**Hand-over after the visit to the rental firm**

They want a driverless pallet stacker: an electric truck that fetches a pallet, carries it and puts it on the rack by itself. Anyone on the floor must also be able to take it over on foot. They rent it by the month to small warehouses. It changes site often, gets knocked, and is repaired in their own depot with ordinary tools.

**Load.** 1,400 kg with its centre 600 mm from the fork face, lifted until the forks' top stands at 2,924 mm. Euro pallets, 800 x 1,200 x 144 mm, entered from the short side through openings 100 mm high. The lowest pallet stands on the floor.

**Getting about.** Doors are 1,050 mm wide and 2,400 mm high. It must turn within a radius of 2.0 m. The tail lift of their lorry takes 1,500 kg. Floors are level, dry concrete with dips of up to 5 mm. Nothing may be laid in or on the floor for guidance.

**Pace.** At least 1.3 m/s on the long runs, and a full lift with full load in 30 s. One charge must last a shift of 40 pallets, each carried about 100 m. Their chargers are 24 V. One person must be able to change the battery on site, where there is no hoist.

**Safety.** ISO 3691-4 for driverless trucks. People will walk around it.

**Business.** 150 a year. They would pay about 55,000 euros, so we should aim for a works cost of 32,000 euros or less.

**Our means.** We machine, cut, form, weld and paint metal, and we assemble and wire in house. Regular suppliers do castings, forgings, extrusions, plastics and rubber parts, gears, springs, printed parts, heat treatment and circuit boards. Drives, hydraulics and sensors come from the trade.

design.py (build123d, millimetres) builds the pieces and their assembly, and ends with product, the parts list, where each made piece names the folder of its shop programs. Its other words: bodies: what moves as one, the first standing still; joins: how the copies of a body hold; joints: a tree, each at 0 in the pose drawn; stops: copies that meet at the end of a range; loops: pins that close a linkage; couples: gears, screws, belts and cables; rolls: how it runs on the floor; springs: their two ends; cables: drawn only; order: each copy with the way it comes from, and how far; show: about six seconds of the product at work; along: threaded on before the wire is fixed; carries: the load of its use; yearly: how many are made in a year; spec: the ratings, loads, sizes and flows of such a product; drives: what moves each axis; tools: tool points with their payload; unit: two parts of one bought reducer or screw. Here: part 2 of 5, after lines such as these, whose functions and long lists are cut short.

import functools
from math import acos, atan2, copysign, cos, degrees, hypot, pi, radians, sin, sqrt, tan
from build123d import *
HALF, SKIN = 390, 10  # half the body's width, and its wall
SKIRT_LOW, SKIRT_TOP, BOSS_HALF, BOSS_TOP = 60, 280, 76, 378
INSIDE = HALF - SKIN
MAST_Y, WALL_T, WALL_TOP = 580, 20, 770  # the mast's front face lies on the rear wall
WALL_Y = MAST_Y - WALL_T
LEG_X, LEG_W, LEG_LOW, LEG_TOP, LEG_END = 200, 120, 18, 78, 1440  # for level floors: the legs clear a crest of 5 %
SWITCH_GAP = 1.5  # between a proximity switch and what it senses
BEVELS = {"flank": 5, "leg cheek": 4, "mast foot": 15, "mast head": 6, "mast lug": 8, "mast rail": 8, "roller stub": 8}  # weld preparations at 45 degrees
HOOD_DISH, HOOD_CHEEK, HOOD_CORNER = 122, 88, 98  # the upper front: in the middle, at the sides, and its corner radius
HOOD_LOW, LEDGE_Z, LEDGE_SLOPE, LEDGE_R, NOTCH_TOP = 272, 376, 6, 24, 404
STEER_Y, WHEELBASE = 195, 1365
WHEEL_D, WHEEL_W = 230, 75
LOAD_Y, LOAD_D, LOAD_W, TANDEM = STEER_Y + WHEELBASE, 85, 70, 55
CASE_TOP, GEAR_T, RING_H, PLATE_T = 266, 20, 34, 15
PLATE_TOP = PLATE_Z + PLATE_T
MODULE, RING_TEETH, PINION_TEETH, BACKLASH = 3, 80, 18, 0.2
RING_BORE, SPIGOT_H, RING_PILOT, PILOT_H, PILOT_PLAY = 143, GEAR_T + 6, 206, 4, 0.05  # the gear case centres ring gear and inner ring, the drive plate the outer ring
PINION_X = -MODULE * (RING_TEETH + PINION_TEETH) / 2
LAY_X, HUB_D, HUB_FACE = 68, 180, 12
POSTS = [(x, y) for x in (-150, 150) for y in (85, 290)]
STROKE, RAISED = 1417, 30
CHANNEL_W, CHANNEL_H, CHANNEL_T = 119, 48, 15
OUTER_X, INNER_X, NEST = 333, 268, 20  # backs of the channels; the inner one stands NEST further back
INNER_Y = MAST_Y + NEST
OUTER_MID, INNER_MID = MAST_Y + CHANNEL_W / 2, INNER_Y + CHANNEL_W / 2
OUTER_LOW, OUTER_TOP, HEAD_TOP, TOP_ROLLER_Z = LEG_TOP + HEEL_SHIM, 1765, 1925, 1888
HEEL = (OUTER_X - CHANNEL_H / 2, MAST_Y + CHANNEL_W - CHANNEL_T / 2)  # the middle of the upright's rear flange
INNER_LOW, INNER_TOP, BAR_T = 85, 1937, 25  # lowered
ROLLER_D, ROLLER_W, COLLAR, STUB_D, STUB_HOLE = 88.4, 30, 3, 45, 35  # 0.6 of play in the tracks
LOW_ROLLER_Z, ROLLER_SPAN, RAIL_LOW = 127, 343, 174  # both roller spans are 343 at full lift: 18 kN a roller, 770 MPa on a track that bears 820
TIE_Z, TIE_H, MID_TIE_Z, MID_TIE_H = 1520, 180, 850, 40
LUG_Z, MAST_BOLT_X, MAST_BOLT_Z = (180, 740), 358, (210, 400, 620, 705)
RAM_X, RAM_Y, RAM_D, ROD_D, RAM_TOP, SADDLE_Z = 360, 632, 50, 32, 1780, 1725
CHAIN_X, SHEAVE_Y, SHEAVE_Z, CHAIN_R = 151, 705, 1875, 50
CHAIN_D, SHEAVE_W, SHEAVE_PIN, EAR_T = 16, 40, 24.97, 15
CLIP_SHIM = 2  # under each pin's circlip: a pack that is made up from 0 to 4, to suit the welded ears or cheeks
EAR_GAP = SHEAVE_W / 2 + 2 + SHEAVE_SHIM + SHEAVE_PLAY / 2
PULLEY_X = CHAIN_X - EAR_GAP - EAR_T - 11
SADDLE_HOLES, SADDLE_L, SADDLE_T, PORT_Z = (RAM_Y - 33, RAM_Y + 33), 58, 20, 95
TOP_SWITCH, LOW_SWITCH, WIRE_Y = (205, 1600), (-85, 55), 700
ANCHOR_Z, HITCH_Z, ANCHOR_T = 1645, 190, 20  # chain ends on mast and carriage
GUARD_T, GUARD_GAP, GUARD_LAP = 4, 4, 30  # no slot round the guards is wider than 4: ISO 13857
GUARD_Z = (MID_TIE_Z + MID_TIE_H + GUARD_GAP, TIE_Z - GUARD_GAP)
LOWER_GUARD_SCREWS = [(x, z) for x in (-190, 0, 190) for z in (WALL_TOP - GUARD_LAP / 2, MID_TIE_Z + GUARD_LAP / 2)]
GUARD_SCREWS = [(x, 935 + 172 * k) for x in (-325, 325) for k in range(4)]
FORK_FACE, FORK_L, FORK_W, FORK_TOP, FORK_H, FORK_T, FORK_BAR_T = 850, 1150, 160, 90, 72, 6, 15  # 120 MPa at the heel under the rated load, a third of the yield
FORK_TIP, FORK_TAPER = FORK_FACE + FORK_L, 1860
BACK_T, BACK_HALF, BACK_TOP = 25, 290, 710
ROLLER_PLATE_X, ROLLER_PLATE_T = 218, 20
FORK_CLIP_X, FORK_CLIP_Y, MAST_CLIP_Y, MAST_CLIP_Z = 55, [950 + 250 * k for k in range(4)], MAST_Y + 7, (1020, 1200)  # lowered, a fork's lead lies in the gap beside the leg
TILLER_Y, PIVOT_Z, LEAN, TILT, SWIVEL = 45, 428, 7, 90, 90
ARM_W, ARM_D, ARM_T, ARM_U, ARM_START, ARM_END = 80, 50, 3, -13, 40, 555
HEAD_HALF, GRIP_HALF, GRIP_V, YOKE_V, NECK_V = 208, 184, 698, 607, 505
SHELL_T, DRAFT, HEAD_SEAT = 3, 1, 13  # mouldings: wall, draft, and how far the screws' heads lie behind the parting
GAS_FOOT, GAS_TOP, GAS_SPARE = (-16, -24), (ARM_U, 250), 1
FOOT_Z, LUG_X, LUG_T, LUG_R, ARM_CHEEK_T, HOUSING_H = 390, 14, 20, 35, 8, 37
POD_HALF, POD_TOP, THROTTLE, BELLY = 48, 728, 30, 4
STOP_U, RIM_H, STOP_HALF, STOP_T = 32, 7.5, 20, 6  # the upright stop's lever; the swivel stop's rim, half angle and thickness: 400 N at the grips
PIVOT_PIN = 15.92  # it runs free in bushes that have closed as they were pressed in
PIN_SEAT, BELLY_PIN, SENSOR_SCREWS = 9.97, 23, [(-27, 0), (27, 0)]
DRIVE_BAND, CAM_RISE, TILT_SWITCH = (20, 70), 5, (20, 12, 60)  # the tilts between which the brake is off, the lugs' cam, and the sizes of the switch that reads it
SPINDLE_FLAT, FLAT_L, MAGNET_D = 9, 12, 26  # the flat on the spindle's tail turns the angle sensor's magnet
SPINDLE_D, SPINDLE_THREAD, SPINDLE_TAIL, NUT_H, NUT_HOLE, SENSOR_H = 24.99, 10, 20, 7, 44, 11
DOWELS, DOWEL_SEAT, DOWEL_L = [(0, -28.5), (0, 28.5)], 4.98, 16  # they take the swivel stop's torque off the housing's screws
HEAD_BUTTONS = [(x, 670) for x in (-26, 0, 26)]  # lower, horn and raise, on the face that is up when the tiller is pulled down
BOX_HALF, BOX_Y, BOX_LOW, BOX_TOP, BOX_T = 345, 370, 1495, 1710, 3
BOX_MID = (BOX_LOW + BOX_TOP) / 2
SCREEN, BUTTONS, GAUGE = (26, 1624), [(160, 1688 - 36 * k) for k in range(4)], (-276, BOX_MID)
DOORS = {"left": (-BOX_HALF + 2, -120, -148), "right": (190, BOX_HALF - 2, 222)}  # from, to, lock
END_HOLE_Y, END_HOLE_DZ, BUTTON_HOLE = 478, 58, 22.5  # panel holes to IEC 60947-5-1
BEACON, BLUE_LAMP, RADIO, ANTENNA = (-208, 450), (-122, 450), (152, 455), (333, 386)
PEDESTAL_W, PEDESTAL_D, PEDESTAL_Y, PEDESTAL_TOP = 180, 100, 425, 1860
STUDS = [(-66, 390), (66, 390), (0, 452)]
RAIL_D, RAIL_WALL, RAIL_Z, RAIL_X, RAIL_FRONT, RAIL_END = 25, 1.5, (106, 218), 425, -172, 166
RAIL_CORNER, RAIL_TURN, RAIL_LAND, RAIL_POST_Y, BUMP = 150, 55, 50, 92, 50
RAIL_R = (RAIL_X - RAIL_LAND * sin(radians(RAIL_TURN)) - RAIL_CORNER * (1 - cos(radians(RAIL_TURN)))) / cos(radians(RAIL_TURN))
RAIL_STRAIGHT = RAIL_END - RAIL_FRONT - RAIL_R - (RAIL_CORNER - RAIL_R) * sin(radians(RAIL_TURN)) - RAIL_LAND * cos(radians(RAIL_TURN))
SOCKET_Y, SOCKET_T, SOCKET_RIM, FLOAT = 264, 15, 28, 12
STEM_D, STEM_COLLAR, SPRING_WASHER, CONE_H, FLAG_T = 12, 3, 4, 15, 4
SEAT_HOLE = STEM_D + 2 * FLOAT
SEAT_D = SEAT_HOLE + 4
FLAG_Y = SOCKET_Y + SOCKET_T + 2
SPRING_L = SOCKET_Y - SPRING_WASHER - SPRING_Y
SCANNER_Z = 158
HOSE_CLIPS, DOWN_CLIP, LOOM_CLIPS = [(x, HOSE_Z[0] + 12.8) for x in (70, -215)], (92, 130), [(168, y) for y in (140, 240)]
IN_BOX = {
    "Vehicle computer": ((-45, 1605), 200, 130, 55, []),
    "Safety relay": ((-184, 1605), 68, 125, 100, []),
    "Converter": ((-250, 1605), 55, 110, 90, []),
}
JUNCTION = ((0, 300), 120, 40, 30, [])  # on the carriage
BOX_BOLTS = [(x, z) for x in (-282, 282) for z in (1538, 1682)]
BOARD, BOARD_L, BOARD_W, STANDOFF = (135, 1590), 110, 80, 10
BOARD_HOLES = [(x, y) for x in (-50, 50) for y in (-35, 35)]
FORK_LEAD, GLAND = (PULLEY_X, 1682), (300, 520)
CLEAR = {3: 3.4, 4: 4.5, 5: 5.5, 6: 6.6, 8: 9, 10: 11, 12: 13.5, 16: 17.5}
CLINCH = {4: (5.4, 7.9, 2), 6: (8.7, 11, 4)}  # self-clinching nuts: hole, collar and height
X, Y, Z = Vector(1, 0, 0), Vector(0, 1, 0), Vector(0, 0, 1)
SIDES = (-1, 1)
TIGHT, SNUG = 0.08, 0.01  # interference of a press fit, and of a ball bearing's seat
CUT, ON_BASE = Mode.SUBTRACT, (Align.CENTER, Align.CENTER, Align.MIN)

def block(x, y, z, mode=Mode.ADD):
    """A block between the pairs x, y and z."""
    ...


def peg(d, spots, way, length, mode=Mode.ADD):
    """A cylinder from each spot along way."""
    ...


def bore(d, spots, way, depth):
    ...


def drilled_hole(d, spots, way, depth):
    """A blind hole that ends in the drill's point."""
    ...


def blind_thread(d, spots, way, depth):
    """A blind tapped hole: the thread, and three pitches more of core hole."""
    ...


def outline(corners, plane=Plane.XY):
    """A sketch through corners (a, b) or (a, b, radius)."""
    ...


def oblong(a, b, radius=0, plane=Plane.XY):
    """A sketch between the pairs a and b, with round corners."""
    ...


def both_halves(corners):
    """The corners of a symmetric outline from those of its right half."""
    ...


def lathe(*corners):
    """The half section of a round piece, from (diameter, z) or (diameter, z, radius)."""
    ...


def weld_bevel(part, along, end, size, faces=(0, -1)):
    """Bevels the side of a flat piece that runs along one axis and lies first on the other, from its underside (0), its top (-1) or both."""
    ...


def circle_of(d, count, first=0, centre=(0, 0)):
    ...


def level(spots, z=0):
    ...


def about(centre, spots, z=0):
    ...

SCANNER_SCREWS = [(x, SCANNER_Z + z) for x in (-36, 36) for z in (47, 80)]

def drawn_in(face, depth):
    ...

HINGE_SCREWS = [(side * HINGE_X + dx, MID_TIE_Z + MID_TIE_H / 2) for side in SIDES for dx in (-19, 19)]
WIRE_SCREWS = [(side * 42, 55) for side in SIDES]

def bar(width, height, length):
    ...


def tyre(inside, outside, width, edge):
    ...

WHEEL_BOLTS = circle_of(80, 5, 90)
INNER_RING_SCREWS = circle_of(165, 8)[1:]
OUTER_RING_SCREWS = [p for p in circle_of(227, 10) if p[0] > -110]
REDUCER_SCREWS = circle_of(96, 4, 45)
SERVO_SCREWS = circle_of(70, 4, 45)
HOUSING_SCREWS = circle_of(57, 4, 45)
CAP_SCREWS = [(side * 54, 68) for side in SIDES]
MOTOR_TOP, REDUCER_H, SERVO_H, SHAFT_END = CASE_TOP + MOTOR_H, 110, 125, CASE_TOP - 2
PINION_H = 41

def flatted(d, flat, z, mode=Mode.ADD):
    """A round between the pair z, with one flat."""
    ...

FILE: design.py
def make_drive_hub():
    end, back = WHEEL_W / 2, HUB_FACE - 16
    with BuildPart() as part:
        revolve(lathe((40, back), (156, back, 3), (156, -end), (HUB_D - 2, -end), (HUB_D, 1 - end), (HUB_D, end - 1), (HUB_D - 2, end), (156, end), (156, HUB_FACE, 3), (42, HUB_FACE), (40, HUB_FACE - 1)), Axis.Z)
        bore(CLEAR[12], level(WHEEL_BOLTS, back), Z, 16)
    return part.part


def make_drive_tyre():
    return tyre(HUB_D, WHEEL_D, WHEEL_W, 8)


def gear_outline(teeth):
    """Involute teeth of 20 degrees, with one tooth on +x."""
    pitch_r = MODULE * teeth / 2
    base, root, tip = pitch_r * cos(radians(20)), pitch_r - 1.25 * MODULE, pitch_r + MODULE
    involute = lambda r: tan(acos(base / r)) - acos(base / r)
    half = lambda r: (pi * MODULE / 2 - BACKLASH) / 2 / pitch_r + involute(pitch_r) - involute(max(r, base))
    spot = lambda r, side, k: Vector(r * cos(turn := 2 * pi * k / teeth + side * half(r)), r * sin(turn))
    low, edges = max(base, root), []
    for k in range(teeth):
        edges += [Edge.make_three_point_arc(spot(low, side, k), spot((low + tip) / 2, side, k), spot(tip, side, k)) for side in SIDES]
        edges += [Edge.make_line(spot(root, side, k), spot(low, side, k)) for side in SIDES if low > root]
        edges += [Edge.make_line(spot(tip, -1, k), spot(tip, 1, k)), Edge.make_line(spot(root, 1, k), spot(root, -1, k + 1))]
    return Face(Wire(edges))


def make_ring_gear():
    with BuildPart() as part:
        extrude(gear_outline(RING_TEETH), GEAR_T, dir=Z)
        bore(RING_BORE, [(0, 0, 0)], Z, GEAR_T)
        bore(CLEAR[8], level(INNER_RING_SCREWS), Z, GEAR_T)
    return part.part


def make_steering_pinion():
    with BuildPart() as part:
        extrude(gear_outline(PINION_TEETH), GEAR_T + 2, dir=Z)
        peg(38, [(0, 0, 0)], Z, PINION_H)
        bore(20, [(0, 0, 0)], Z, PINION_H)
        block((0, 12.8), (-3, 3), (0, PINION_H), CUT)  # keyway to DIN 6885
    return part.part


RACE = [(196, 12), (204, 16), (196, 20)]


def make_slewing_inner():
    with BuildPart() as part:
        revolve(lathe((RING_BORE, 0), (196, 0), *RACE, (196, RING_H - 2), (RING_BORE, RING_H - 2)), Axis.Z)
        bore(CLEAR[8], level(INNER_RING_SCREWS), Z, RING_H)
        bore(14, level(INNER_RING_SCREWS, RING_H - 12), Z, 12)
    return part.part


def make_slewing_outer():
    pilot, top = RING_PILOT - PILOT_PLAY, RING_H + PILOT_H
    with BuildPart() as part:
        revolve(lathe((196.1, 2), (249, 2), (249, RING_H), (pilot, RING_H), (pilot, top - 1), (pilot - 2, top), (196.1, top), *[(d + 0.1, z) for d, z in RACE[::-1]]), Axis.Z)
        bore(8, level(OUTER_RING_SCREWS, RING_H), -Z, 20)
    return part.part


def make_drive_plate():
    with BuildPart() as part:
        extrude(outline(both_halves([(55, SKIN + 1, 20), (196, 62, 25), (196, 316, 15)])), PLATE_T)
        bore(RING_PILOT, [(0, STEER_Y, 0)], Z, PLATE_T)
        bore(CLEAR[8], about((0, STEER_Y), OUTER_RING_SCREWS), Z, PLATE_T)
        bore(CLEAR[12], level(POSTS), Z, PLATE_T)
        bore(60, [(PINION_X, STEER_Y, 0)], Z, PLATE_T)
        bore(6, about((PINION_X, STEER_Y), REDUCER_SCREWS), Z, PLATE_T)
        bore(NUT_HOLE, [(0, TILLER_Y, 0)], Z, PLATE_T)
        bore(DOWEL_SEAT, about((0, TILLER_Y), DOWELS), Z, PLATE_T)
        blind_thread(4, level(LOOM_CLIPS), Z, 8)
        bore(CLEAR[5], about((0, TILLER_Y), HOUSING_SCREWS), Z, PLATE_T)
        bore(5, level(CAP_SCREWS), Z, PLATE_T)
        blind_thread(3, about((0, TILLER_Y), SENSOR_SCREWS), Z, 8)
    return part.part


def make_reducer_case():
    with BuildPart() as part:
        extrude(oblong((-42, 42), (-42, 42), 6), 10)
        revolve(lathe((0, -3), (58, -3), (59.9, -2), (59.9, 0), (80, 0), (80, REDUCER_H), (0, REDUCER_H)), Axis.Z)
        bore(25.06, [(0, 0, -3)], Z, 33)
        bore(64, [(0, 0, 30)], Z, 50)
        bore(24.06, [(0, 0, 80)], Z, REDUCER_H - 80)
        bore(CLEAR[6], level(REDUCER_SCREWS), Z, 10)
        bore(5, level(SERVO_SCREWS, REDUCER_H), -Z, 14)
    return part.part


def make_reducer_carrier():
    end = SHAFT_END - PLATE_TOP
    with BuildPart() as part:
        revolve(lathe((0, end + 1), (19, end + 1), (19.98, end + 1.5), (19.98, end + PINION_H), (25, end + PINION_H), (25, 30.1), (62, 30.1), (62, 70), (0, 70)), Axis.Z)
        block((6.5, 11), (-3, 3), (end + 6, end + 36), CUT)
        bore(6, [(0, 0, end)], Z, 20)
    return part.part


def make_reducer_sun():
    with BuildPart() as part:
        revolve(lathe((0, 70.5), (30, 70.5), (30, 79.9), (24, 79.9), (24, REDUCER_H - 1), (0, REDUCER_H - 1)), Axis.Z)
        flatted(14, 5.5, (REDUCER_H - 26, REDUCER_H), CUT)
    return part.part


def make_servo_stator():
    with BuildPart() as part:
        extrude(oblong((-30, 30), (-30, 30), 6), SERVO_H)
        bore(11, level(SERVO_SCREWS, 8), Z, SERVO_H)
        for x, y in SERVO_SCREWS:
            block((x, 1.5 * x), (y * 0.78, 1.5 * y), (8, SERVO_H), CUT)
            block((x * 0.78, 1.5 * x), (y, 1.5 * y), (8, SERVO_H), CUT)
        bore(CLEAR[5], level(SERVO_SCREWS), Z, 8)
        bore(14.06, [(0, 0, 0)], Z, SERVO_H)
        bore(34.6, [(0, 0, 15)], Z, SERVO_H - 30)
        peg(16, [(0, 30, SERVO_H - 25)], Y, 14)  # power socket
    return part.part


def make_servo_rotor():
    with BuildPart() as part:
        flatted(14, 5.5, (-25, 0))
        peg(14, [(0, 0, 0)], Z, SERVO_H - 0.5)
        peg(34, [(0, 0, 15.1)], Z, SERVO_H - 30.2)
    return part.part


def make_steering_encoder():
    with BuildPart() as part:
        revolve(lathe((0, 0), (56, 0), (56, 28, 4), (0, 28)), Axis.Z)
        peg(12, [(0, 26, 14)], Y, 14)
    return part.part


# ================================================================ mast. An upright lies with its back on its own x, its flanges toward +y
def channel(length):
    w, t = CHANNEL_W / 2, CHANNEL_T
    extrude(outline(both_halves([(w, 0), (w, CHANNEL_H), (w - t, CHANNEL_H), (w - t, t)])), length, dir=Z)


def upright(side, x, y, z):
    return Pos(side * x, y, z) * Rot(0, 0, 90 * side)


MAST_CLIPS = [(MAST_CLIP_Y - OUTER_MID, 0, z - OUTER_LOW) for z in MAST_CLIP_Z]


def outer_upright(side):
    with BuildPart() as part:
        channel(OUTER_TOP - OUTER_LOW)
        blind_thread(8, [(side * (HEEL[1] - OUTER_MID), OUTER_X - HEEL[0], 0)], Z, 16)
        blind_thread(6, [(-side * CHANNEL_W / 2, OUTER_X - x, z - OUTER_LOW) for x, z in GUARD_SCREWS if x > 0], X * side, 12)
        bore(8, [(side * (y - OUTER_MID), 0, SADDLE_Z + SADDLE_T / 2 - OUTER_LOW) for y in SADDLE_HOLES], Y, CHANNEL_T)
        if side > 0:
            blind_thread(4, MAST_CLIPS, Y, 8)
    return part.part


def make_outer_upright_left():
    return outer_upright(-1)


def make_outer_upright_right():
    return outer_upright(1)


FLANGE_MID, UPRIGHT_SCREW, RAIL_SCREW = (CHANNEL_W - CHANNEL_T) / 2, CHANNEL_T / 2, 39  # the top bar's screws, from the middles and the backs of the channels
TOP_SCREWS = [(side * x, INNER_MID + edge * FLANGE_MID) for x in (INNER_X - UPRIGHT_SCREW, INNER_X + RAIL_SCREW) for side in SIDES for edge in SIDES]  # class 12.9: they carry the bar's end moment, 1.8 kN m
UPRIGHT_SCREWS = [(edge * FLANGE_MID, UPRIGHT_SCREW, INNER_TOP - INNER_LOW) for edge in SIDES]
RAIL_SCREWS = [(edge * FLANGE_MID, RAIL_SCREW, INNER_TOP - RAIL_LOW) for edge in SIDES]


def inner_upright(side):
    with BuildPart() as part:
        channel(INNER_TOP - INNER_LOW)
        bore(STUB_HOLE, [(-side * NEST, 0, LOW_ROLLER_Z - INNER_LOW)], Y, CHANNEL_T)
        blind_thread(8, UPRIGHT_SCREWS, -Z, 19)
    return part.part


def make_inner_upright_left():
    return inner_upright(-1)


def make_inner_upright_right():
    return inner_upright(1)


def make_mast_rail():
    """The top roller's track: the same rolled profile, back to back with the inner upright, so that no weld lies in a track or sets its width."""
    with BuildPart() as part:
        channel(INNER_TOP - RAIL_LOW)
        chamfer(part.edges().filter_by(Axis.Z).group_by(Axis.Y)[0], BEVELS["mast rail"])
        blind_thread(8, RAIL_SCREWS, -Z, 19)
    return part.part


def make_mast_head():
    with BuildPart() as part:
        extrude(outline([(MAST_Y, OUTER_TOP), (MAST_Y + CHANNEL_W, OUTER_TOP), (MAST_Y + CHANNEL_W + 6, HEAD_TOP, 30), (MAST_Y + 25, HEAD_TOP, 25), (MAST_Y, OUTER_TOP + 35, 25)]), CHANNEL_T)
        weld_bevel(part, Axis.X, Axis.Y, BEVELS["mast head"])
        bore(STUB_HOLE, [(INNER_MID, TOP_ROLLER_Z, 0)], Z, CHANNEL_T)
    return part.part


def make_mast_lug():
    with BuildPart() as part:
        extrude(outline([(OUTER_X, LUG_Z[0]), (INSIDE + 3, LUG_Z[0], 10), (INSIDE + 3, LUG_Z[1], 10), (OUTER_X, LUG_Z[1])]), WALL_T)
        weld_bevel(part, Axis.Y, Axis.X, BEVELS["mast lug"])
        bore(16, [(MAST_BOLT_X, z, 0) for z in MAST_BOLT_Z], Z, WALL_T)
    return part.part


def make_top_tie():
    with BuildPart() as part:
        extrude(oblong((-OUTER_X + 8, OUTER_X - 8), (TIE_Z, TIE_Z + TIE_H), 6), WALL_T)
        bore(8, level(BOX_BOLTS), Z, WALL_T)
        bore(12, level([TOP_SWITCH]), Z, WALL_T)
        bore(16, level([FORK_LEAD]), Z, WALL_T)  # M16 x 1.5, for the gland that grips the forks' lead
        drilled_hole(5, level(box_threads(), WALL_T), -Z, 3)  # room for the tips of the screws in the box
    return part.part


def make_mid_tie():
    with BuildPart() as part:
        extrude(oblong((-OUTER_X + 8, OUTER_X - 8), (MID_TIE_Z, MID_TIE_Z + MID_TIE_H), 6), WALL_T)
        bore(5, level(HINGE_SCREWS), Z, WALL_T)
        bore(6, level(LOWER_GUARD_SCREWS[1::2]), Z, WALL_T)
    return part.part


def make_inner_tie():
    """Its tongue covers the lower limit switch."""
    half, x = INNER_X - CHANNEL_H, LOW_SWITCH[0]
    with BuildPart() as part:
        extrude(outline([(-half, INNER_LOW), (x - 18, INNER_LOW, 6), (x - 18, 42, 6), (x + 18, 42, 6), (x + 18, INNER_LOW, 6), (half, INNER_LOW), (half, INNER_LOW + 135), (-half, INNER_LOW + 135)]), CHANNEL_T)
    return part.part


def make_anchor_bracket():
    with BuildPart() as part:
        extrude(outline(both_halves([(45, MAST_Y), (24, SHEAVE_Y - CHAIN_R + 25, 15)])), ANCHOR_T)
        bore(CLEAR[16], [(0, SHEAVE_Y - CHAIN_R, 0)], Z, ANCHOR_T)
    return part.part


STUB_SEAT = ROLLER_W - 3


def make_roller_stub(reach=0):
    spigot, seat, end, back = STUB_HOLE - 0.2, STUB_D + 0.02, COLLAR + STUB_SEAT, -reach - CHANNEL_T
    bevel = BEVELS["roller stub"]
    with BuildPart() as part:
        revolve(lathe((0, back), (spigot - 2 * bevel, back), (spigot, back + bevel), (spigot, -reach), (STUB_D + 10, -reach), (STUB_D + 10, COLLAR), (seat, COLLAR), (seat, end - 1), (seat - 2, end), (0, end)), Axis.Z)
    return part.part


def make_low_stub():
    """Its collar is longer by the mast rail's web, and is welded all round."""
    return make_roller_stub(CHANNEL_T)


def make_mast_roller():
    """A combined bearing: the radial roller, and the small axial roller in its face."""
    with BuildPart() as part:
        revolve(lathe((STUB_D, 0), (ROLLER_D, 0, 2), (ROLLER_D, ROLLER_W, 3), (24, ROLLER_W), (22, ROLLER_W + 1.7), (0, ROLLER_W + 1.7), (0, STUB_SEAT + 0.5), (STUB_D, STUB_SEAT + 0.5)), Axis.Z)
    return part.part


def make_top_bar():
    with BuildPart() as part:
        extrude(outline(both_halves([(HALF, 568, 28), (HALF, 660, 25), (318, 728, 25), (222, 728, 10), (212, 742, 10)])), BAR_T)
        bore(CLEAR[8], level(TOP_SCREWS), Z, BAR_T)
        bore(CLEAR[12], [(side * RAM_X, RAM_Y, 0) for side in SIDES], Z, BAR_T)
    return part.part


def make_sheave_ear():
    with BuildPart() as part:
        extrude(outline([(-30, INNER_TOP - SHEAVE_Z), (-30, -30, 28), (30, -30, 28), (30, INNER_TOP - SHEAVE_Z)]), EAR_T)
        bore(25, [(0, 0, 0)], Z, EAR_T)
        bore(6, [(30, 0, EAR_T / 2)], -X, 30)
    return part.part


def make_sheave():
    end, seat, tread, rim = SHEAVE_W / 2, SHEAVE_W / 2 - 17, 2 * CHAIN_R - CHAIN_D, 2 * CHAIN_R + 2
    half = [(54, seat), (62 - SNUG, seat), (62 - SNUG, end - 0.5), (63, end), (rim - 1, end), (rim, end - 0.5), (rim, end - 6), (tread, end - 6)]
    with BuildPart() as part:
        revolve(lathe(*half, *[(d, -z) for d, z in half[::-1]]), Axis.Z)
    return part.part


def make_cable_pulley():
    tread, rim = 2 * CHAIN_R - 7, 2 * CHAIN_R + 6
    with BuildPart() as part:
        revolve(lathe((25.1, -10), (rim, -10), (rim, -4.5), (tread, -4.5), (tread, 4.5), (rim, 4.5), (rim, 10), (25.1, 10)), Axis.Z)
    return part.part


PIN_GRIP = {"left": 2 * (EAR_GAP + EAR_T) + CLIP_SHIM + 0.2, "right": CHAIN_X + EAR_GAP + EAR_T - PULLEY_X + CLIP_SHIM + 10.3}


def headed_pin(d, grip, head, groove, clip, tail=4):
    """A pin from its head at z = 0 up to the groove for its clip."""
    end = grip + clip + tail
    with BuildPart() as part:
        revolve(lathe((0, -4), (head - 1, -4), (head, -3.5), (head, 0), (d, 0), (d, grip), (groove, grip), (groove, grip + clip), (d, grip + clip), (d, end - 1), (d - 2, end), (0, end)), Axis.Z)
    return part.part


def make_sheave_pin_left():
    return headed_pin(SHEAVE_PIN, PIN_GRIP["left"], 32, 23.9, 1.3)  # groove to DIN 471


def make_sheave_pin_right():
    return headed_pin(SHEAVE_PIN, PIN_GRIP["right"], 32, 23.9, 1.3)


def make_chain_anchor():
    """The threaded end of a leaf chain, from the face of its plate."""
    with BuildPart() as part:
        peg(16, [(0, 0, -50)], Z, 75)
        extrude(outline([(-10, 25), (10, 25), (10, 62, 9), (-10, 62, 9)], Plane.YZ), 13, both=True)
        peg(6, [(-15, 0, 52)], X, 30)
    return part.part


BARREL_L, BORE_START = RAM_TOP - LEG_TOP, 55
GLAND_START = BARREL_L - 40


def make_ram_barrel():
    with BuildPart() as part:
        revolve(lathe((0, -15), (23, -15), (25, -14), (25, 0), (RAM_D, 0), (RAM_D, BARREL_L - 5), (RAM_D - 8, BARREL_L), (ROD_D + 0.1, BARREL_L), (ROD_D + 0.1, GLAND_START), (40, GLAND_START), (40, BORE_START), (0, BORE_START)), Axis.Z)
        peg(24, [(0, 0, PORT_Z - LEG_TOP)], -Y, RAM_D / 2 + 6)  # port G3/8 with its hose-burst valve
        bore(9, [(0, 4.5, PORT_Z - LEG_TOP)], -Y, RAM_D)
        bore(8, [(0, 0, PORT_Z - LEG_TOP)], Z, BORE_START)
        bore(10, [(0, 0, -15)], Z, 24)
    return part.part


def make_ram_rod():
    top, piston = INNER_TOP - LEG_TOP, GLAND_START - STROKE
    with BuildPart() as part:
        revolve(lathe((0, BORE_START), (39.9, BORE_START), (39.9, piston), (ROD_D, piston), (ROD_D, top - 1), (ROD_D - 2, top), (0, top)), Axis.Z)
        bore(12, [(0, 0, top)], -Z, 26)
    return part.part


def make_ram_saddle():
    """From the back of the outer upright round the barrel."""
    with BuildPart() as part:
        extrude(outline([(0, -43), (SADDLE_L, -43, 2), (SADDLE_L, 43, 2), (0, 43)]), SADDLE_T)
        bore(RAM_D + 0.6, [(RAM_X - OUTER_X, 0, 0)], Z, SADDLE_T)
        block((0, RAM_X - OUTER_X), (-RAM_D / 2 - 0.3, RAM_D / 2 + 0.3), (0, SADDLE_T), CUT)
        bore(CLEAR[8], [(0, y - RAM_Y, SADDLE_T / 2) for y in SADDLE_HOLES], X, SADDLE_L)
    return part.part


def make_mast_guard():
    with BuildPart() as part:
        extrude(oblong((-OUTER_X - 3, OUTER_X + 3), GUARD_Z, 10), GUARD_T)
        bore(8, level(GUARD_SCREWS), Z, GUARD_T)
    return part.part


def make_lower_guard():
    """It shuts the window between rear wall and mid tie, and is screwed to both."""
    half = OUTER_X - CHANNEL_H - GUARD_GAP
    with BuildPart() as part:
        extrude(oblong((-half, half), (WALL_TOP - GUARD_LAP, MID_TIE_Z + GUARD_LAP), 10), GUARD_T)
        bore(8, level(LOWER_GUARD_SCREWS), Z, GUARD_T)
    return part.part


def make_draw_wire_encoder():
    with BuildPart() as part:
        block((-52, 52), (0, 5), (-24, 24))
        extrude(oblong((-32, 32), (5, WIRE_Y - MAST_Y + 14), 8, Plane.XY.offset(-28)), 52)
        peg(44, [(32, 70, -2)], X, 40)
        peg(10, [(0, WIRE_Y - MAST_Y, 24)], Z, 10)
        bore(CLEAR[6], [(x, 0, 0) for x, _ in WIRE_SCREWS], Y, 5)
    return part.part


BACK_Y, FORK_UNDER, RIB_Y, TONGUE_Y = FORK_FACE - BACK_T, FORK_TOP - FORK_T, 768, 795
CARRIAGE_ROLLERS = (LOW_ROLLER_Z, LOW_ROLLER_Z + ROLLER_SPAN)
CARRIAGE_TOP = INNER_TOP - STROKE
FORK_BARS = [side * LEG_X + edge * (FORK_W - FORK_BAR_T) / 2 for side in SIDES for edge in SIDES]
PALLET_SWITCHES = [(side * 50, FORK_TOP + 22) for side in SIDES]  # they face the pallet's centre board and cross board, with the forks under it or lifting it
JUNCTION_SCREWS, RIB_HOLE = [(side * (JUNCTION[1] / 2 - 6), JUNCTION[0][1]) for side in SIDES], (796, 150)
TENSIONER_EYE, TENSIONER_W, TENSIONER_L = (785, 230), 14, 150
EYE_Y, EYE_SCREWS = FORK_TIP - 42, [(side * 9, 0) for side in SIDES]
FORK_CLIPS = [(side * FORK_CLIP_X, y) for side in SIDES for y in FORK_CLIP_Y]  # on both sides, so that the two decks are alike
TIP_CORNERS = [(FORK_W / 2, FORK_TAPER), (FORK_W / 2, FORK_TAPER + 30, 100), (46, FORK_TIP, 36)]


def make_back_plate():
    with BuildPart() as part:
        extrude(outline(both_halves([(BACK_HALF, FORK_TOP, 5), (BACK_HALF, BACK_TOP, 25)])), BACK_T)
        extrude(oblong((-BACK_HALF + 45, BACK_HALF - 45), (CARRIAGE_TOP + 25, BACK_TOP - 40), 25), BACK_T, mode=CUT)
        bore(12, level(PALLET_SWITCHES), Z, BACK_T)
        blind_thread(5, level(JUNCTION_SCREWS, BACK_T), -Z, 14)
    return part.part


def make_fork_bar():
    low = FORK_TOP - FORK_H
    with BuildPart() as part:
        extrude(outline([(RIB_Y, low, 25), (FORK_TAPER - 130, low, 300), (FORK_TAPER, FORK_UNDER - 20), (FORK_TAPER, FORK_UNDER), (BACK_Y, FORK_UNDER),
                         (BACK_Y, CARRIAGE_TOP - 20), (BACK_Y - 20, CARRIAGE_TOP - 20, 10), (RIB_Y, 260, 200)]), FORK_BAR_T)
        bore(16, level([RIB_HOLE]), Z, FORK_BAR_T)
        bore(6, level([TENSIONER_EYE]), Z, FORK_BAR_T)
    return part.part


def make_fork_deck():
    """The tension flange runs on unbroken under the back plate; its tongue is welded between the bars' heels."""
    inner = FORK_W / 2 - FORK_BAR_T
    with BuildPart() as part:
        extrude(outline(both_halves([(inner, TONGUE_Y), (inner, BACK_Y), (FORK_W / 2, BACK_Y), *TIP_CORNERS[1:]])), FORK_T)
        extrude(oblong((-42, 42), (LOAD_Y - 92, LOAD_Y + 92), 15), FORK_T, mode=CUT)  # the load wheels stand in it
        bore(4, about((0, EYE_Y), EYE_SCREWS) + level(FORK_CLIPS), Z, FORK_T)
    return part.part


def make_fork_nose():
    inner = FORK_W / 2 - FORK_BAR_T
    with BuildPart() as part:
        extrude(outline(both_halves(TIP_CORNERS)), 20)
        extrude(outline(both_halves([(inner, FORK_TAPER - 1), (inner, FORK_TAPER + 26, 85), (34, FORK_TIP - FORK_BAR_T, 21)])), 20, mode=CUT)
        bore(12, [(0, FORK_TIP, 10)], -Y, FORK_BAR_T)
    return part.part


def make_roller_plate():
    with BuildPart() as part:
        extrude(outline([(INNER_Y + 20, LEG_TOP, 15), (TONGUE_Y - 25, LEG_TOP, 15), (TONGUE_Y - 10, FORK_TOP, 15), (BACK_Y, FORK_TOP), (BACK_Y, CARRIAGE_TOP), (INNER_Y + 20, CARRIAGE_TOP, 15)]), ROLLER_PLATE_T)
        bore(STUB_HOLE, [(INNER_MID, z, 0) for z in CARRIAGE_ROLLERS], Z, ROLLER_PLATE_T)
    return part.part


def make_chain_hitch():
    with BuildPart() as part:
        a, b = FORK_BARS[2] + FORK_BAR_T / 2, ROLLER_PLATE_X - ROLLER_PLATE_T
        extrude(outline([(a, SHEAVE_Y + CHAIN_R - 28, 15), (b, SHEAVE_Y + CHAIN_R - 28), (b, BACK_Y), (a, BACK_Y)]), ANCHOR_T)
        bore(CLEAR[16], [(CHAIN_X, SHEAVE_Y + CHAIN_R, 0)], Z, ANCHOR_T)
    return part.part


def make_wire_tab():
    with BuildPart() as part:
        extrude(outline(both_halves([(10, WIRE_Y - 12, 8), (25, BACK_Y)])), FORK_T)
        bore(6, [(0, WIRE_Y, 0)], Z, FORK_T)
    return part.part


def make_lead_tensioner():
    """From its eye at z = 0: the spring, and the clamp that grips the lead beside it."""
    half = TENSIONER_W / 2
    with BuildPart() as part:
        peg(14, [(-half, 0, 0)], X, TENSIONER_W)
        peg(4, [(0, 0, 0)], Z, TENSIONER_L - 10)
        peg(12, [(0, 0, 15)], Z, TENSIONER_L - 45)
        extrude(oblong((-6, 6), (-17, 5), 4, Plane.XY.offset(TENSIONER_L - 20)), 20)
        bore(7, [(0, -11, TENSIONER_L - 20)], Z, 20)
        bore(CLEAR[6], [(-half, 0, 0)], X, TENSIONER_W)
    return part.part


def make_photocell():
    with BuildPart() as part:
        extrude(oblong((-15, 15), (-20, 22), 3), -16)
        peg(10, [(0, 22, -10)], Y, 2)
        bore(CLEAR[4], level(EYE_SCREWS), -Z, 16)
        bore(8, level(EYE_SCREWS, -11), -Z, 5)
    return part.part


# ================================================================ tiller
ARM = Pos(0, TILLER_Y, PIVOT_Z) * Rot(-LEAN, 0, 0)  # (x, u, v) of the arm in the truck
ARM_FRONT, ARM_BACK = ARM_U - ARM_D / 2, ARM_U + ARM_D / 2 - ARM_T  # outside at the front, inside at the back

TILT_X, TILT_V, TILT_HOLES = -LUG_X - LUG_T / 2, LUG_R + SWITCH_GAP, [(0, 42), (0, 54)]  # the tilt switch's face looks at the left lug
TILT_SCREWS = [(TILT_X + x, TILT_V + v) for x, v in TILT_HOLES]
NECK_SCREWS, BAR_ENDS = [(side * 22, NECK_V + 27) for side in SIDES], [(side * (HEAD_HALF + GRIP_HALF) / 2, GRIP_V) for side in SIDES]
YOKE_BOSSES = [(NECK_SCREWS + [(side * 85, YOKE_V - 17) for side in SIDES], 0), (BAR_ENDS, 10)]  # spots, and the height at which the bosses end
POD_BOSSES, CASE_END = [([(side * 22, GRIP_V - 56) for side in SIDES], 2)], GRIP_V - 62
YOKE_H, POD_H = ARM_D / 2 + SHELL_T, 26
RIM_HALF = 180 - SWIVEL - STOP_HALF
FLANGE_Z = FOOT_Z - 10 - PLATE_TOP
GAS_L = hypot(GAS_TOP[0] - GAS_FOOT[0], GAS_TOP[1] - GAS_FOOT[1])


def in_arm(x, u, v):
    return (ARM * Pos(x, u, v)).position


def make_tiller_housing():
    """Two 32005 bearings, back to back. What is left of the rim stops the swivel."""
    seat, wide = 47 - 3 * SNUG, 15
    with BuildPart() as part:
        revolve(lathe((48, 0), (67, 0), (68, 0.5), (68, HOUSING_H), (48, HOUSING_H), (seat, HOUSING_H - 0.5), (seat, HOUSING_H - wide), (42, HOUSING_H - wide), (42, wide), (seat, wide), (seat, 0.5)), Axis.Z)
        fan(34, 25, RIM_HALF, (HOUSING_H, HOUSING_H + RIM_H), toward=90)
        blind_thread(5, level(HOUSING_SCREWS), Z, 12)
        drilled_hole(5, level(DOWELS), Z, DOWEL_L / 2 + 2)
    return part.part


def make_tiller_spindle():
    """Hollow, for the head's cable. A nut on its M25 x 1.5 sets the bearings. 800 N on the lowered grips give 400 MPa at the shoulder."""
    d, top, end = SPINDLE_D, FOOT_Z - PLATE_TOP, -PLATE_T - SENSOR_H
    tail = [(12, end), (SPINDLE_TAIL - 2, end), (SPINDLE_TAIL, end + 1), (SPINDLE_TAIL, -SPINDLE_THREAD)]
    screw = [(d - 2, -SPINDLE_THREAD), (d, 1 - SPINDLE_THREAD), (d, -1), (22.8, -1), (22.8, 2), (d, 2)]
    with BuildPart() as part:
        revolve(lathe(*tail, *screw, (d, HOUSING_H, 0.6), (31, HOUSING_H), (31, FLANGE_Z, 1), (76, FLANGE_Z), (76, top - 1), (74, top), (12, top)), Axis.Z)
        block((SPINDLE_FLAT, SPINDLE_TAIL), (-SPINDLE_TAIL, SPINDLE_TAIL), (end, end + FLAT_L), CUT)
    return part.part


def make_spindle_nut():
    with BuildPart() as part:
        revolve(lathe((25, -NUT_H), (38, -NUT_H), (38, -1.5), (32, 0), (25, 0)), Axis.Z)
        bore(3.2, level(circle_of(32, 4), -NUT_H), Z, 4)
    return part.part


def make_tiller_cone():
    with BuildPart() as part:
        revolve(lathe((26.6, 0), (35, 0), (35, 15), (26.6, 15), (25, 14.2), (25, 0.8)), Axis.Z)
    return part.part


def make_swivel_stop():
    with BuildPart() as part:
        fan(35, 24, STOP_HALF, (0, STOP_T), toward=-90)
    return part.part


STOP_W = STOP_U - ARM_BACK - ARM_T
STOP_SCREWS = [(side * (LUG_X + LUG_T / 2), STOP_U - STOP_W / 2, ARM_START + 30) for side in SIDES]


def make_tiller_stop():
    """Its two set screws stand on the lugs. Backed off, they let the arm lean back until the free gas spring fits."""
    with BuildPart() as part:
        add(bar(STOP_W, 30, ARM_W))
        bore(10, [(0, 15, ARM_W / 2 + x) for x, *_ in STOP_SCREWS], -Y, 30)
    return part.part


def make_tilt_switch():
    """In the mouth of the arm."""
    wide, thick, long = TILT_SWITCH
    with BuildPart() as part:
        extrude(oblong((-wide / 2, wide / 2), (0, long), 2), thick)
        bore(4, level(TILT_HOLES), Z, 7)
    return part.part


def make_tiller_sensor():
    """The fixed half of the angle sensor hangs under the drive plate."""
    with BuildPart() as part:
        peg(40, [(0, 0, 0)], -Z, SENSOR_H)
        with BuildSketch():
            SlotOverall(62, 8)
        extrude(amount=-2)
        bore(MAGNET_D + 0.1, [(0, 0, 0)], -Z, SENSOR_H)
        bore(MAGNET_D + 4.2, [(0, 0, -2.4)], -Z, SENSOR_H - 4.8)
        bore(CLEAR[3], level(SENSOR_SCREWS), -Z, 2)
    return part.part


def make_tiller_magnet():
    """The sensor's rotor, captive in its case. Its D bore slips over the flat of the spindle."""
    with BuildPart() as part:
        peg(MAGNET_D, [(0, 0, 0)], -Z, SENSOR_H)
        peg(MAGNET_D + 4, [(0, 0, -2.5)], -Z, SENSOR_H - 5)
        flatted(SPINDLE_TAIL + 0.04, SPINDLE_FLAT + 0.02, (-SENSOR_H, 0), CUT)
    return part.part


def make_tiller_lug():
    """Drawn in (u, v). The arm's stop screws land on its top when upright, and the tube on its front when pulled down. Between them its cam holds the tilt switch on."""
    ground = lambda u: (u, (FOOT_Z - PIVOT_Z + u * sin(radians(LEAN))) / cos(radians(LEAN)))
    low, lag = LUG_R - CAM_RISE, round(degrees(atan2(ARM_BACK - TILT_SWITCH[1] / 2, TILT_V)))
    with BuildPart() as part:
        extrude(outline([ground(-ARM_START), ground(22), (STOP_U, 0), (STOP_U, LUG_R, 2), (15, LUG_R), (12, low), (-low, low, low), (-low, -10), (-ARM_START, -25)]), LUG_T)
        fan(LUG_R, low - 1, (DRIVE_BAND[1] - DRIVE_BAND[0]) / 2, (0, LUG_T), toward=90 + sum(DRIVE_BAND) / 2 - lag)
        bore(20, [(0, 0, 0)], Z, LUG_T)
        bore(PIN_SEAT, [(*GAS_FOOT, 0)], Z, LUG_T)
    return part.part


def make_tiller_bush():
    gap = ARM_W / 2 - LUG_X - LUG_T - 0.5  # the tube that spaces the cheeks may be 0.8 narrow
    with BuildPart() as part:
        revolve(lathe((16, -LUG_T), (19, -LUG_T), (20.04, 1 - LUG_T), (20.04, 0), (28, 0), (28, gap), (16, gap)), Axis.Z)
    return part.part


def make_tiller_arm():
    with BuildPart() as part:
        with BuildSketch():
            RectangleRounded(ARM_W, ARM_D, 2 * ARM_T)
            RectangleRounded(ARM_W - 2 * ARM_T, ARM_D - 2 * ARM_T, ARM_T, mode=CUT)
        extrude(amount=ARM_END - ARM_START)
        bore(PIN_SEAT, [(-ARM_W / 2, 0, GAS_TOP[1] - ARM_START)], X, ARM_W)
        bore(CLEAR[4], [(x, ARM_D / 2, v - ARM_START) for x, v in TILT_SCREWS], -Y, ARM_T)
        for side, d in zip(SIDES, (10.5, 13.5)):
            bore(d, [(x, side * ARM_D / 2, v - ARM_START) for x, v in NECK_SCREWS], -Y * side, ARM_T)  # for the yoke's bosses
        bore(20, [(0, -ARM_D / 2, 28)], Y, ARM_T)
    return part.part


def make_arm_cheek():
    """Its back edge clears the hood's dish as the upright tiller swivels."""
    with BuildPart() as part:
        extrude(outline([(ARM_FRONT + 6, -28, 26), (44, -28, 34), (42, 70, 150), (28, 182, 18), (ARM_FRONT + 6, 182, 8)]), ARM_CHEEK_T)
        bore(16, [(0, 0, 0)], Z, ARM_CHEEK_T)
    return part.part


PIVOT_GRIP = ARM_W + 2 * ARM_CHEEK_T + CLIP_SHIM + 0.2


def make_pivot_pin():
    return headed_pin(PIVOT_PIN, PIVOT_GRIP, 22, 15.2, 1.1, 3)  # groove to DIN 471


def make_gas_spring_tube():
    """From its eye at z = 0, down. The eye's sleeve fills the arm."""
    with BuildPart() as part:
        peg(16, [(ARM_T + 0.3 - ARM_W / 2, 0, 0)], X, ARM_W - 2 * ARM_T - 0.6)
        peg(10, [(0, 0, 0)], -Z, 16)
        revolve(lathe((0, -14), (22, -14, 3), (22, -160, 2), (10.06, -160), (10.06, -145 - GAS_SPARE), (18, -145 - GAS_SPARE), (18, -20), (0, -20)), Axis.Z)
        bore(10.06, [(-ARM_W / 2, 0, 0)], X, ARM_W)
    return part.part


def make_gas_spring_rod():
    with BuildPart() as part:
        peg(18, [(0.3 - LUG_X, 0, -GAS_L)], X, 2 * LUG_X - 0.6)
        peg(10, [(0, 0, -GAS_L)], Z, GAS_L - 140)
        peg(17.9, [(0, 0, -145)], Z, 12)
        bore(10.06, [(-LUG_X, 0, -GAS_L)], X, 2 * LUG_X)
    return part.part


def mould_form(ground, height, edge, depth=0):
    """A drafted block on the face ground with a round top edge, or the one that lies depth inside it."""
    with BuildPart() as part:
        extrude(drawn_in(ground, depth), height - depth, dir=Z, taper=DRAFT)
        fillet(part.faces().sort_by(Axis.Z)[-1].edges(), edge - depth)
    return part.part


def drafted(d, spots, z, mode=Mode.ADD, way=1):
    """Bosses or pockets between the pair z, which widen upward from d by half the draft, or narrow if way is -1."""
    with Locations(*level(spots, z[0])):
        Cone(d / 2, d / 2 + way * (z[1] - z[0]) * tan(radians(DRAFT / 2)), z[1] - z[0], align=ON_BASE, mode=mode)


CAP_BACK, CAP_SEAT = HOOD_DISH - 3, BOSS_TOP - 7


def cap_form(depth=0):
    return mould_form(oblong((-BOSS_HALF, BOSS_HALF), (0, CAP_BACK), 15, Plane.XY.offset(PLATE_TOP)), BOSS_TOP - PLATE_TOP, 14, depth)


def make_nose_cap():
    """The red boss under the tiller: it rounds off the skirt's tongue, and its lip closes the hood's notch."""
    with BuildPart() as part:
        add(cap_form())
        extrude(oblong((14 - BOSS_HALF, BOSS_HALF - 14), (CAP_BACK - 5, CAP_BACK - 1.2), 0, Plane.XY.offset(BOSS_TOP - 14)), NOTCH_TOP - BOSS_TOP + 12, taper=DRAFT)
        add(cap_form(SHELL_T), mode=CUT)
        extrude(oblong((-HALF, HALF), (-20, SKIN + 1), 0, Plane.XY.offset(PLATE_TOP)), BOSS_TOP - 15.5 - PLATE_TOP, taper=DRAFT, mode=CUT)
        drafted(12, CAP_SCREWS, (PLATE_TOP, CAP_SEAT - SHELL_T))
        drafted(15, CAP_SCREWS, (CAP_SEAT - SHELL_T, BOSS_TOP - 2))
        drafted(79, [(0, TILLER_Y)], (BOSS_TOP - 14, BOSS_TOP), CUT)
        drafted(9.5, CAP_SCREWS, (CAP_SEAT, BOSS_TOP), CUT)
        drafted(6.2, CAP_SCREWS, (PLATE_TOP, CAP_SEAT), CUT, -1)
    return part.part


def yoke_form(depth=0):
    """Half of the head's red fork, drawn in (x, v)."""
    neck = ARM_W / 2 + SHELL_T + 0.6
    ground = outline(both_halves([(neck, NECK_V - 30, 10), (neck, 562, 40), (170, 598, 80), (HEAD_HALF, 655, 75), (HEAD_HALF, GRIP_V + 24, 11.5), (GRIP_HALF, GRIP_V + 24, 11.5), (GRIP_HALF, 655, 50), (156, YOKE_V, 45)]))
    return mould_form(ground, YOKE_H, 8, depth).split(Plane((0, NECK_V, 0), z_dir=Y.rotate(Axis.X, -DRAFT)))


def pod_form(depth=0):
    return mould_form(outline(both_halves([(100, YOKE_V + 0.2, 6.5), (100, YOKE_V + 15.2, 8), (POD_HALF, YOKE_V + 30, 35), (POD_HALF, POD_TOP, 10)])), POD_H, 6, depth)


def screw_bosses(bosses, height, rear):
    """The screws sink into the rear half, and cut their threads in the front one."""
    for spots, end in bosses:
        drafted(13 if rear else 10, spots, (end, height - 2))
        drafted(4.8 if rear else 3.7, spots, (0, HEAD_SEAT if rear else height - SHELL_T), CUT, -1)
        if rear:
            drafted(8.4, spots, (HEAD_SEAT, height), CUT)


def yoke_half(rear):
    with BuildPart() as part:
        add(yoke_form())
        add(yoke_form(SHELL_T), mode=CUT)
        bore(20.1, [(-GRIP_HALF - 5, GRIP_V, 0)], X, 2 * GRIP_HALF + 10)
        bore(22, [(0, YOKE_V, 0)], -Y, 5)
        screw_bosses(YOKE_BOSSES, YOKE_H, rear)
    return part.part


def make_yoke_front():
    return yoke_half(False)


def make_yoke_rear():
    return yoke_half(True)


def pod_half(rear):
    with BuildPart() as part:
        add(pod_form())
        add(pod_form(SHELL_T), mode=CUT)
        bore(27, [(-POD_HALF, GRIP_V, 0)], X, 2 * POD_HALF)
        bore(18, [(0, POD_TOP, 0)], -Y, 5)
        bore(22, [(0, YOKE_V, 0)], Y, 5)
        screw_bosses(POD_BOSSES, POD_H, rear)
        if rear:
            bore(12.3, level(HEAD_BUTTONS, POD_H), -Z, SHELL_T)
    return part.part


def make_pod_front():
    return pod_half(False)


def make_pod_rear():
    return pod_half(True)


def make_head_button():
    return panel_part([(17, 0), (16, 3), (11, 3), (11, 5, 1), (0, 5)], 14, d=12)


def make_head_bush():
    """It ties the pod to the yoke, and passes the lead."""
    grip = SHELL_T + 0.6
    with BuildPart() as part:
        revolve(lathe((14, -grip - 2), (28, -grip - 2), (28, -grip), (22, -grip), (22, grip), (28, grip), (28, grip + 2), (14, grip + 2)), Axis.Z)
    return part.part


BAR_HALF = HEAD_HALF - SHELL_T - 1


def make_grip_bar():
    with BuildPart() as part:
        Cylinder(10, 2 * BAR_HALF)
        Cylinder(7, 2 * BAR_HALF, mode=CUT)
        bore(4.5, [(-10, 0, x) for x, _ in BAR_ENDS], X, 20)
    return part.part


def make_grip():
    with BuildPart() as part:
        revolve(lathe((19.4, 0), (32, 0, 2), (34, 50, 300), (32, GRIP_HALF - POD_HALF - 29, 2), (19.4, GRIP_HALF - POD_HALF - 29)), Axis.Z)
    return part.part


def fan(outer, inner, half_angle, z, mode=Mode.ADD, toward=0):
    """A sector of a ring between the pair z, its middle that many degrees from +x."""
    wedge = Solid.revolve(oblong((inner, outer), z, 0, Plane.XZ), 2 * half_angle, Axis.Z)
    add(wedge.rotate(Axis.Z, toward - half_angle), mode=mode)


def make_throttle_case():
    (spots, half), = POD_BOSSES
    with BuildPart() as part:
        Cylinder(18, 2 * POD_HALF - 7)
        block((-half, half), (CASE_END - GRIP_V, -15), (-34, 34))
        bore(4.6, [(-half, v - GRIP_V, x) for x, v in spots], X, 2 * half)
        Cylinder(13.03, 2 * POD_HALF, mode=CUT)
        fan(16.2, 12, THROTTLE + 10, (-10.1, 10.1), CUT)
    return part.part


def make_throttle_sleeve():
    with BuildPart() as part:
        Cylinder(13, 2 * POD_HALF + 2)
        flatted(26, 11.8, (-POD_HALF - 27, POD_HALF + 27))
        fan(16, 12, 10, (-10, 10))
        Cylinder(10.3, 2 * GRIP_HALF, mode=CUT)
    return part.part


def make_butterfly():
    with BuildPart() as part:
        extrude(outline([(-22, -30, 9), (-4, -20, 12), (22, -20, 18), (22, 20, 18), (-4, 20, 12), (-22, 30, 9)]), 13, both=True)
        fillet(part.edges().filter_by(lambda e: abs(e.center().Z) > 12), 3)
        flatted(26 - TIGHT, 11.8, (-13, 13), CUT)
    return part.part


def make_belly_switch():
    with BuildPart() as part:
        revolve(lathe((0, -8), (24, -8), (24, -SHELL_T - 0.3), (18, -SHELL_T - 0.3), (18, 0), (24, 0), (24, 12), (0, 12)), Axis.Z)
        bore(8.06, [(0, 0, 8)], Z, 4)
        bore(12.2, [(0, 0, 8)], -Z, 4 + BELLY)
    return part.part


def make_belly_plunger():
    with BuildPart() as part:
        revolve(lathe((0, 4), (12, 4), (12, 8), (8, 8), (8, 13 + BELLY), (0, 13 + BELLY)), Axis.Z)
        drafted(8, [(0, 0)], (13 + BELLY, 31), way=-1)  # a taper for the cap
        bore(3, [(0, 5, BELLY_PIN)], -Y, 10)
    return part.part


BELLY_RIM = BELLY + 0.3  # a hard push lands the rim on the pod


def belly_form(depth=0):
    return mould_form(oblong((4 - POD_HALF, POD_HALF - 4), (-27, 27), 16, Plane.XY.offset(BELLY_RIM)), 34 - BELLY_RIM, 14, depth)


def make_belly_button(drilled=True):
    with BuildPart() as part:
        add(belly_form())
        add(belly_form(SHELL_T), mode=CUT)
        drafted(13, [(0, 0)], (13 + BELLY, 32))
        drafted(8 - SNUG, [(0, 0)], (13 + BELLY, 31), CUT, -1)
        if drilled:
            bore(3, [(0, 28, BELLY_PIN)], -Y, 36)
    return part.part


# ================================================================ bumper and scanner
def make_bumper_rail():
    with BuildPart() as part:
        with BuildLine() as path:
            run = Line((-RAIL_X, RAIL_END), (-RAIL_X, RAIL_END - RAIL_STRAIGHT))
            for radius, turn, straight in ((RAIL_CORNER, RAIL_TURN, RAIL_LAND), (RAIL_R, 180 - 2 * RAIL_TURN, RAIL_LAND), (RAIL_CORNER, RAIL_TURN, RAIL_STRAIGHT)):
                bend = JernArc(run @ 1, run % 1, radius, turn)
                run = Line(bend @ 1, bend @ 1 + (bend % 1) * straight)
        with BuildSketch(Plane((-RAIL_X, RAIL_END, 0), z_dir=-Y)):
            Circle(RAIL_D / 2)
            Circle(RAIL_D / 2 - RAIL_WALL, mode=CUT)
        sweep(path=path.wire())
    return part.part


POST_HALF = (RAIL_Z[1] - RAIL_Z[0]) / 2


def make_bumper_post():
    """Coped at both ends to sit between the rails."""
    with BuildPart() as part:
        Cylinder(11, 2 * POST_HALF - 15, rotation=(0, 90, 0))
        Cylinder(9, 2 * POST_HALF, rotation=(0, 90, 0), mode=CUT)
        bore(RAIL_D, [(side * POST_HALF, 0, -12) for side in SIDES], Z, 24)
    return part.part


BUMP_SEATS = [(0, side * POST_HALF) for side in SIDES]


def make_bumper_socket():
    """A plate on the skirt. Its two conical seats look aft, with the switch between them. In front it is welded only between the washers, which slide on it."""
    high = POST_HALF + SOCKET_RIM
    with BuildPart() as part:
        extrude(outline([(HALF - RAIL_X, -high), (SOCKET_RIM, -high, SOCKET_RIM), (SOCKET_RIM, high, SOCKET_RIM), (HALF - RAIL_X, high)]), SOCKET_T)
        with Locations(*[Plane(spot, z_dir=-Z) for spot in level(BUMP_SEATS)]):
            CounterSinkHole(SEAT_HOLE / 2, SEAT_D / 2, SOCKET_T, 90)
        bore(12, [(0, 0, 0)], Z, SOCKET_T)  # M12 x 1
    return part.part


STEM_L = FLAG_Y - RAIL_END


def make_bumper_stem():
    """Its plug is welded into the rail's end. Its shoulder guides the spring, and ends the stroke."""
    plug, shoulder, neck = RAIL_D - 2 * RAIL_WALL - 0.2, STEM_COLLAR + SPRING_L - BUMP, STEM_L - CONE_H
    with BuildPart() as part:
        revolve(lathe((0, -15), (plug - 2, -15), (plug, -14), (plug, 0), (RAIL_D, 0), (RAIL_D, STEM_COLLAR), (17.5, STEM_COLLAR), (17.5, shoulder - 1), (15.5, shoulder), (STEM_D, shoulder), (STEM_D, neck), (9.95, neck),
                      (9.95, STEM_L - 0.5), (9, STEM_L), (0, STEM_L)), Axis.Z)
        blind_thread(6, [(0, 0, STEM_L)], -Z, 14)
    return part.part


def make_bumper_cone():
    big = SEAT_D + 2 * (FLAG_Y - SOCKET_Y - SOCKET_T - 1)
    with BuildPart() as part:
        revolve(lathe((10, 0), (big - 2 * (CONE_H - 1), 0), (big, CONE_H - 1), (big, CONE_H), (10, CONE_H)), Axis.Z)
    return part.part


def make_bumper_flag():
    with BuildPart() as part:
        with BuildSketch():
            SlotCenterToCenter(2 * POST_HALF, 34, 90)
        extrude(amount=FLAG_T)
        bore(CLEAR[6], level(BUMP_SEATS), Z, FLAG_T)
    return part.part


def make_bumper_spring():
    return make_ring(18.4, 22, SPRING_L)


def make_scanner():
    with BuildPart() as part:
        extrude(outline(both_halves([(51, -106, 32), (51, 0, 4)])), 92, dir=Z)
        chamfer(part.faces().sort_by(Axis.Z)[0].edges(), 3)
        bore(5, [(x, 0, z - SCANNER_Z) for x, z in SCANNER_SCREWS], -Y, 10)
    return part.part


def make_scanner_window():
    with BuildPart() as part:
        revolve(lathe((0, 0), (76, 0), (90, 50), (94, 50), (94, 60, 4), (0, 60)), Axis.Z)
    return part.part


# ================================================================ screen box, pedestal and lidar
FACE_Y, BOX_IN = BOX_Y + BOX_T, WALL_Y - BOX_T
FACE_SCREWS = [(side * (BOX_HALF - 20), BOX_MID + dz) for side in SIDES for dz in (-85, 85)]
SCREEN_SCREWS = [(x, z) for x in (-101.5, 101.5) for z in (-55, 55)]
LIDAR_SCREWS = [(side * 30, y) for side in SIDES for y in (-28, 12)]
PEDESTAL_LEAD_Z, CAP_T = 1815, 8


def unit_screws(width, height):
    if height < 70:
        return [(side * (width / 2 - 6), 0) for side in SIDES]
    if width < 60:
        return [(0, side * (height / 2 - 6)) for side in SIDES]
    return [(a * (width / 2 - 7), b * (height / 2 - 6)) for a in SIDES for b in SIDES]


def fixings(units):
    return [(x + a, z + b) for (x, z), width, height, *_ in units.values() for a, b in unit_screws(width, height)]


def box_threads():
    return fixings(IN_BOX) + [spot[:2] for spot in about(BOARD, BOARD_HOLES)]


def make_box_shell():
    """Top and back from one blank."""
    t = BOX_T / 2
    with BuildPart() as part:
        with BuildSketch(Plane.YZ):
            with BuildLine():
                FilletPolyline((WALL_Y - t, BOX_LOW), (WALL_Y - t, BOX_TOP - t), (FACE_Y, BOX_TOP - t), radius=3 * t)
            trace(line_width=BOX_T)
        extrude(amount=BOX_HALF, both=True)
        bore(BUTTON_HOLE, level([BEACON, BLUE_LAMP, RADIO, (0, PEDESTAL_Y)], BOX_TOP), -Z, BOX_T)
        bore(CLEAR[6], level([ANTENNA], BOX_TOP), -Z, BOX_T)
        for d, spots in ((CLEAR[8], BOX_BOLTS), (3, box_threads()), (14, [TOP_SWITCH, FORK_LEAD])):
            bore(d, [(x, WALL_Y, z) for x, z in spots], -Y, BOX_T)
    return part.part


def make_box_floor():
    with BuildPart() as part:
        extrude(oblong((-BOX_HALF, BOX_HALF), (FACE_Y, BOX_IN)), BOX_T)
        bore(BUTTON_HOLE, level([GLAND]), Z, BOX_T)
    return part.part


def make_box_end():
    """The right end, about the box's middle; turned over, it is the left one."""
    t, half = BOX_T / 2, (BOX_TOP - BOX_LOW) / 2 - BOX_T
    with BuildPart() as part:
        with BuildSketch():
            with BuildLine():
                FilletPolyline((BOX_HALF - 30, FACE_Y + t), (BOX_HALF - t, FACE_Y + t), (BOX_HALF - t, BOX_IN), radius=3 * t)
            trace(line_width=BOX_T)
        extrude(amount=half, both=True)
        chamfer(part.faces().sort_by(Axis.Y)[-1].edges().filter_by(Axis.X), BOX_T)
        bore(BUTTON_HOLE, [(BOX_HALF, END_HOLE_Y, side * END_HOLE_DZ) for side in SIDES], -X, BOX_T)
        bore(CLINCH[4][0], [(x, FACE_Y, z - BOX_MID) for x, z in FACE_SCREWS[2:]], Y, BOX_T)
    return part.part


def make_box_face():
    with BuildPart() as part:
        extrude(oblong((-BOX_HALF, BOX_HALF), (BOX_LOW, BOX_TOP), 4), BOX_T)
        extrude(oblong((SCREEN[0] - 96, SCREEN[0] + 96), (SCREEN[1] - 67, SCREEN[1] + 67), 2), BOX_T, mode=CUT)
        for start, end, _ in DOORS.values():
            extrude(oblong((max(start + 8, 34 - BOX_HALF), min(end - 8, BOX_HALF - 34)), (BOX_LOW + 18, BOX_TOP - 18), 6), BOX_T, mode=CUT)
        bore(BUTTON_HOLE, level(BUTTONS), Z, BOX_T)
        bore(CLEAR[4], level(FACE_SCREWS) + about(SCREEN, SCREEN_SCREWS), Z, BOX_T)
    return part.part


def door(which, *more):
    """A lift-off panel, held by its lock and two of the face's screws."""
    start, end, lock = DOORS[which]
    with BuildPart() as part:
        extrude(oblong((start, end), (BOX_LOW + 2, BOX_TOP - 2), 4), 2)
        bore(BUTTON_HOLE, level([(lock, BOX_MID), *more]), Z, 2)
        bore(CLEAR[4], level([p for p in FACE_SCREWS if start < p[0] < end]), Z, 2)
    return part.part


def make_door_left():
    return door("left", GAUGE)


def make_door_right():
    return door("right")


def make_pedestal():
    with BuildPart() as part:
        with BuildSketch():
            RectangleRounded(PEDESTAL_W, PEDESTAL_D, 8)
            RectangleRounded(PEDESTAL_W - 8, PEDESTAL_D - 8, 4, mode=CUT)
        extrude(amount=PEDESTAL_TOP - CAP_T - BOX_TOP)
        bore(10, [(-PEDESTAL_W / 2, 10, PEDESTAL_LEAD_Z - BOX_TOP)], X, PEDESTAL_W)
    return part.part


def make_pedestal_cap():
    with BuildPart() as part:
        extrude(oblong((-PEDESTAL_W / 2, PEDESTAL_W / 2), (PEDESTAL_Y - PEDESTAL_D / 2, PEDESTAL_Y + PEDESTAL_D / 2), 8), CAP_T)
        bore(8, level(STUDS), Z, CAP_T)
    return part.part
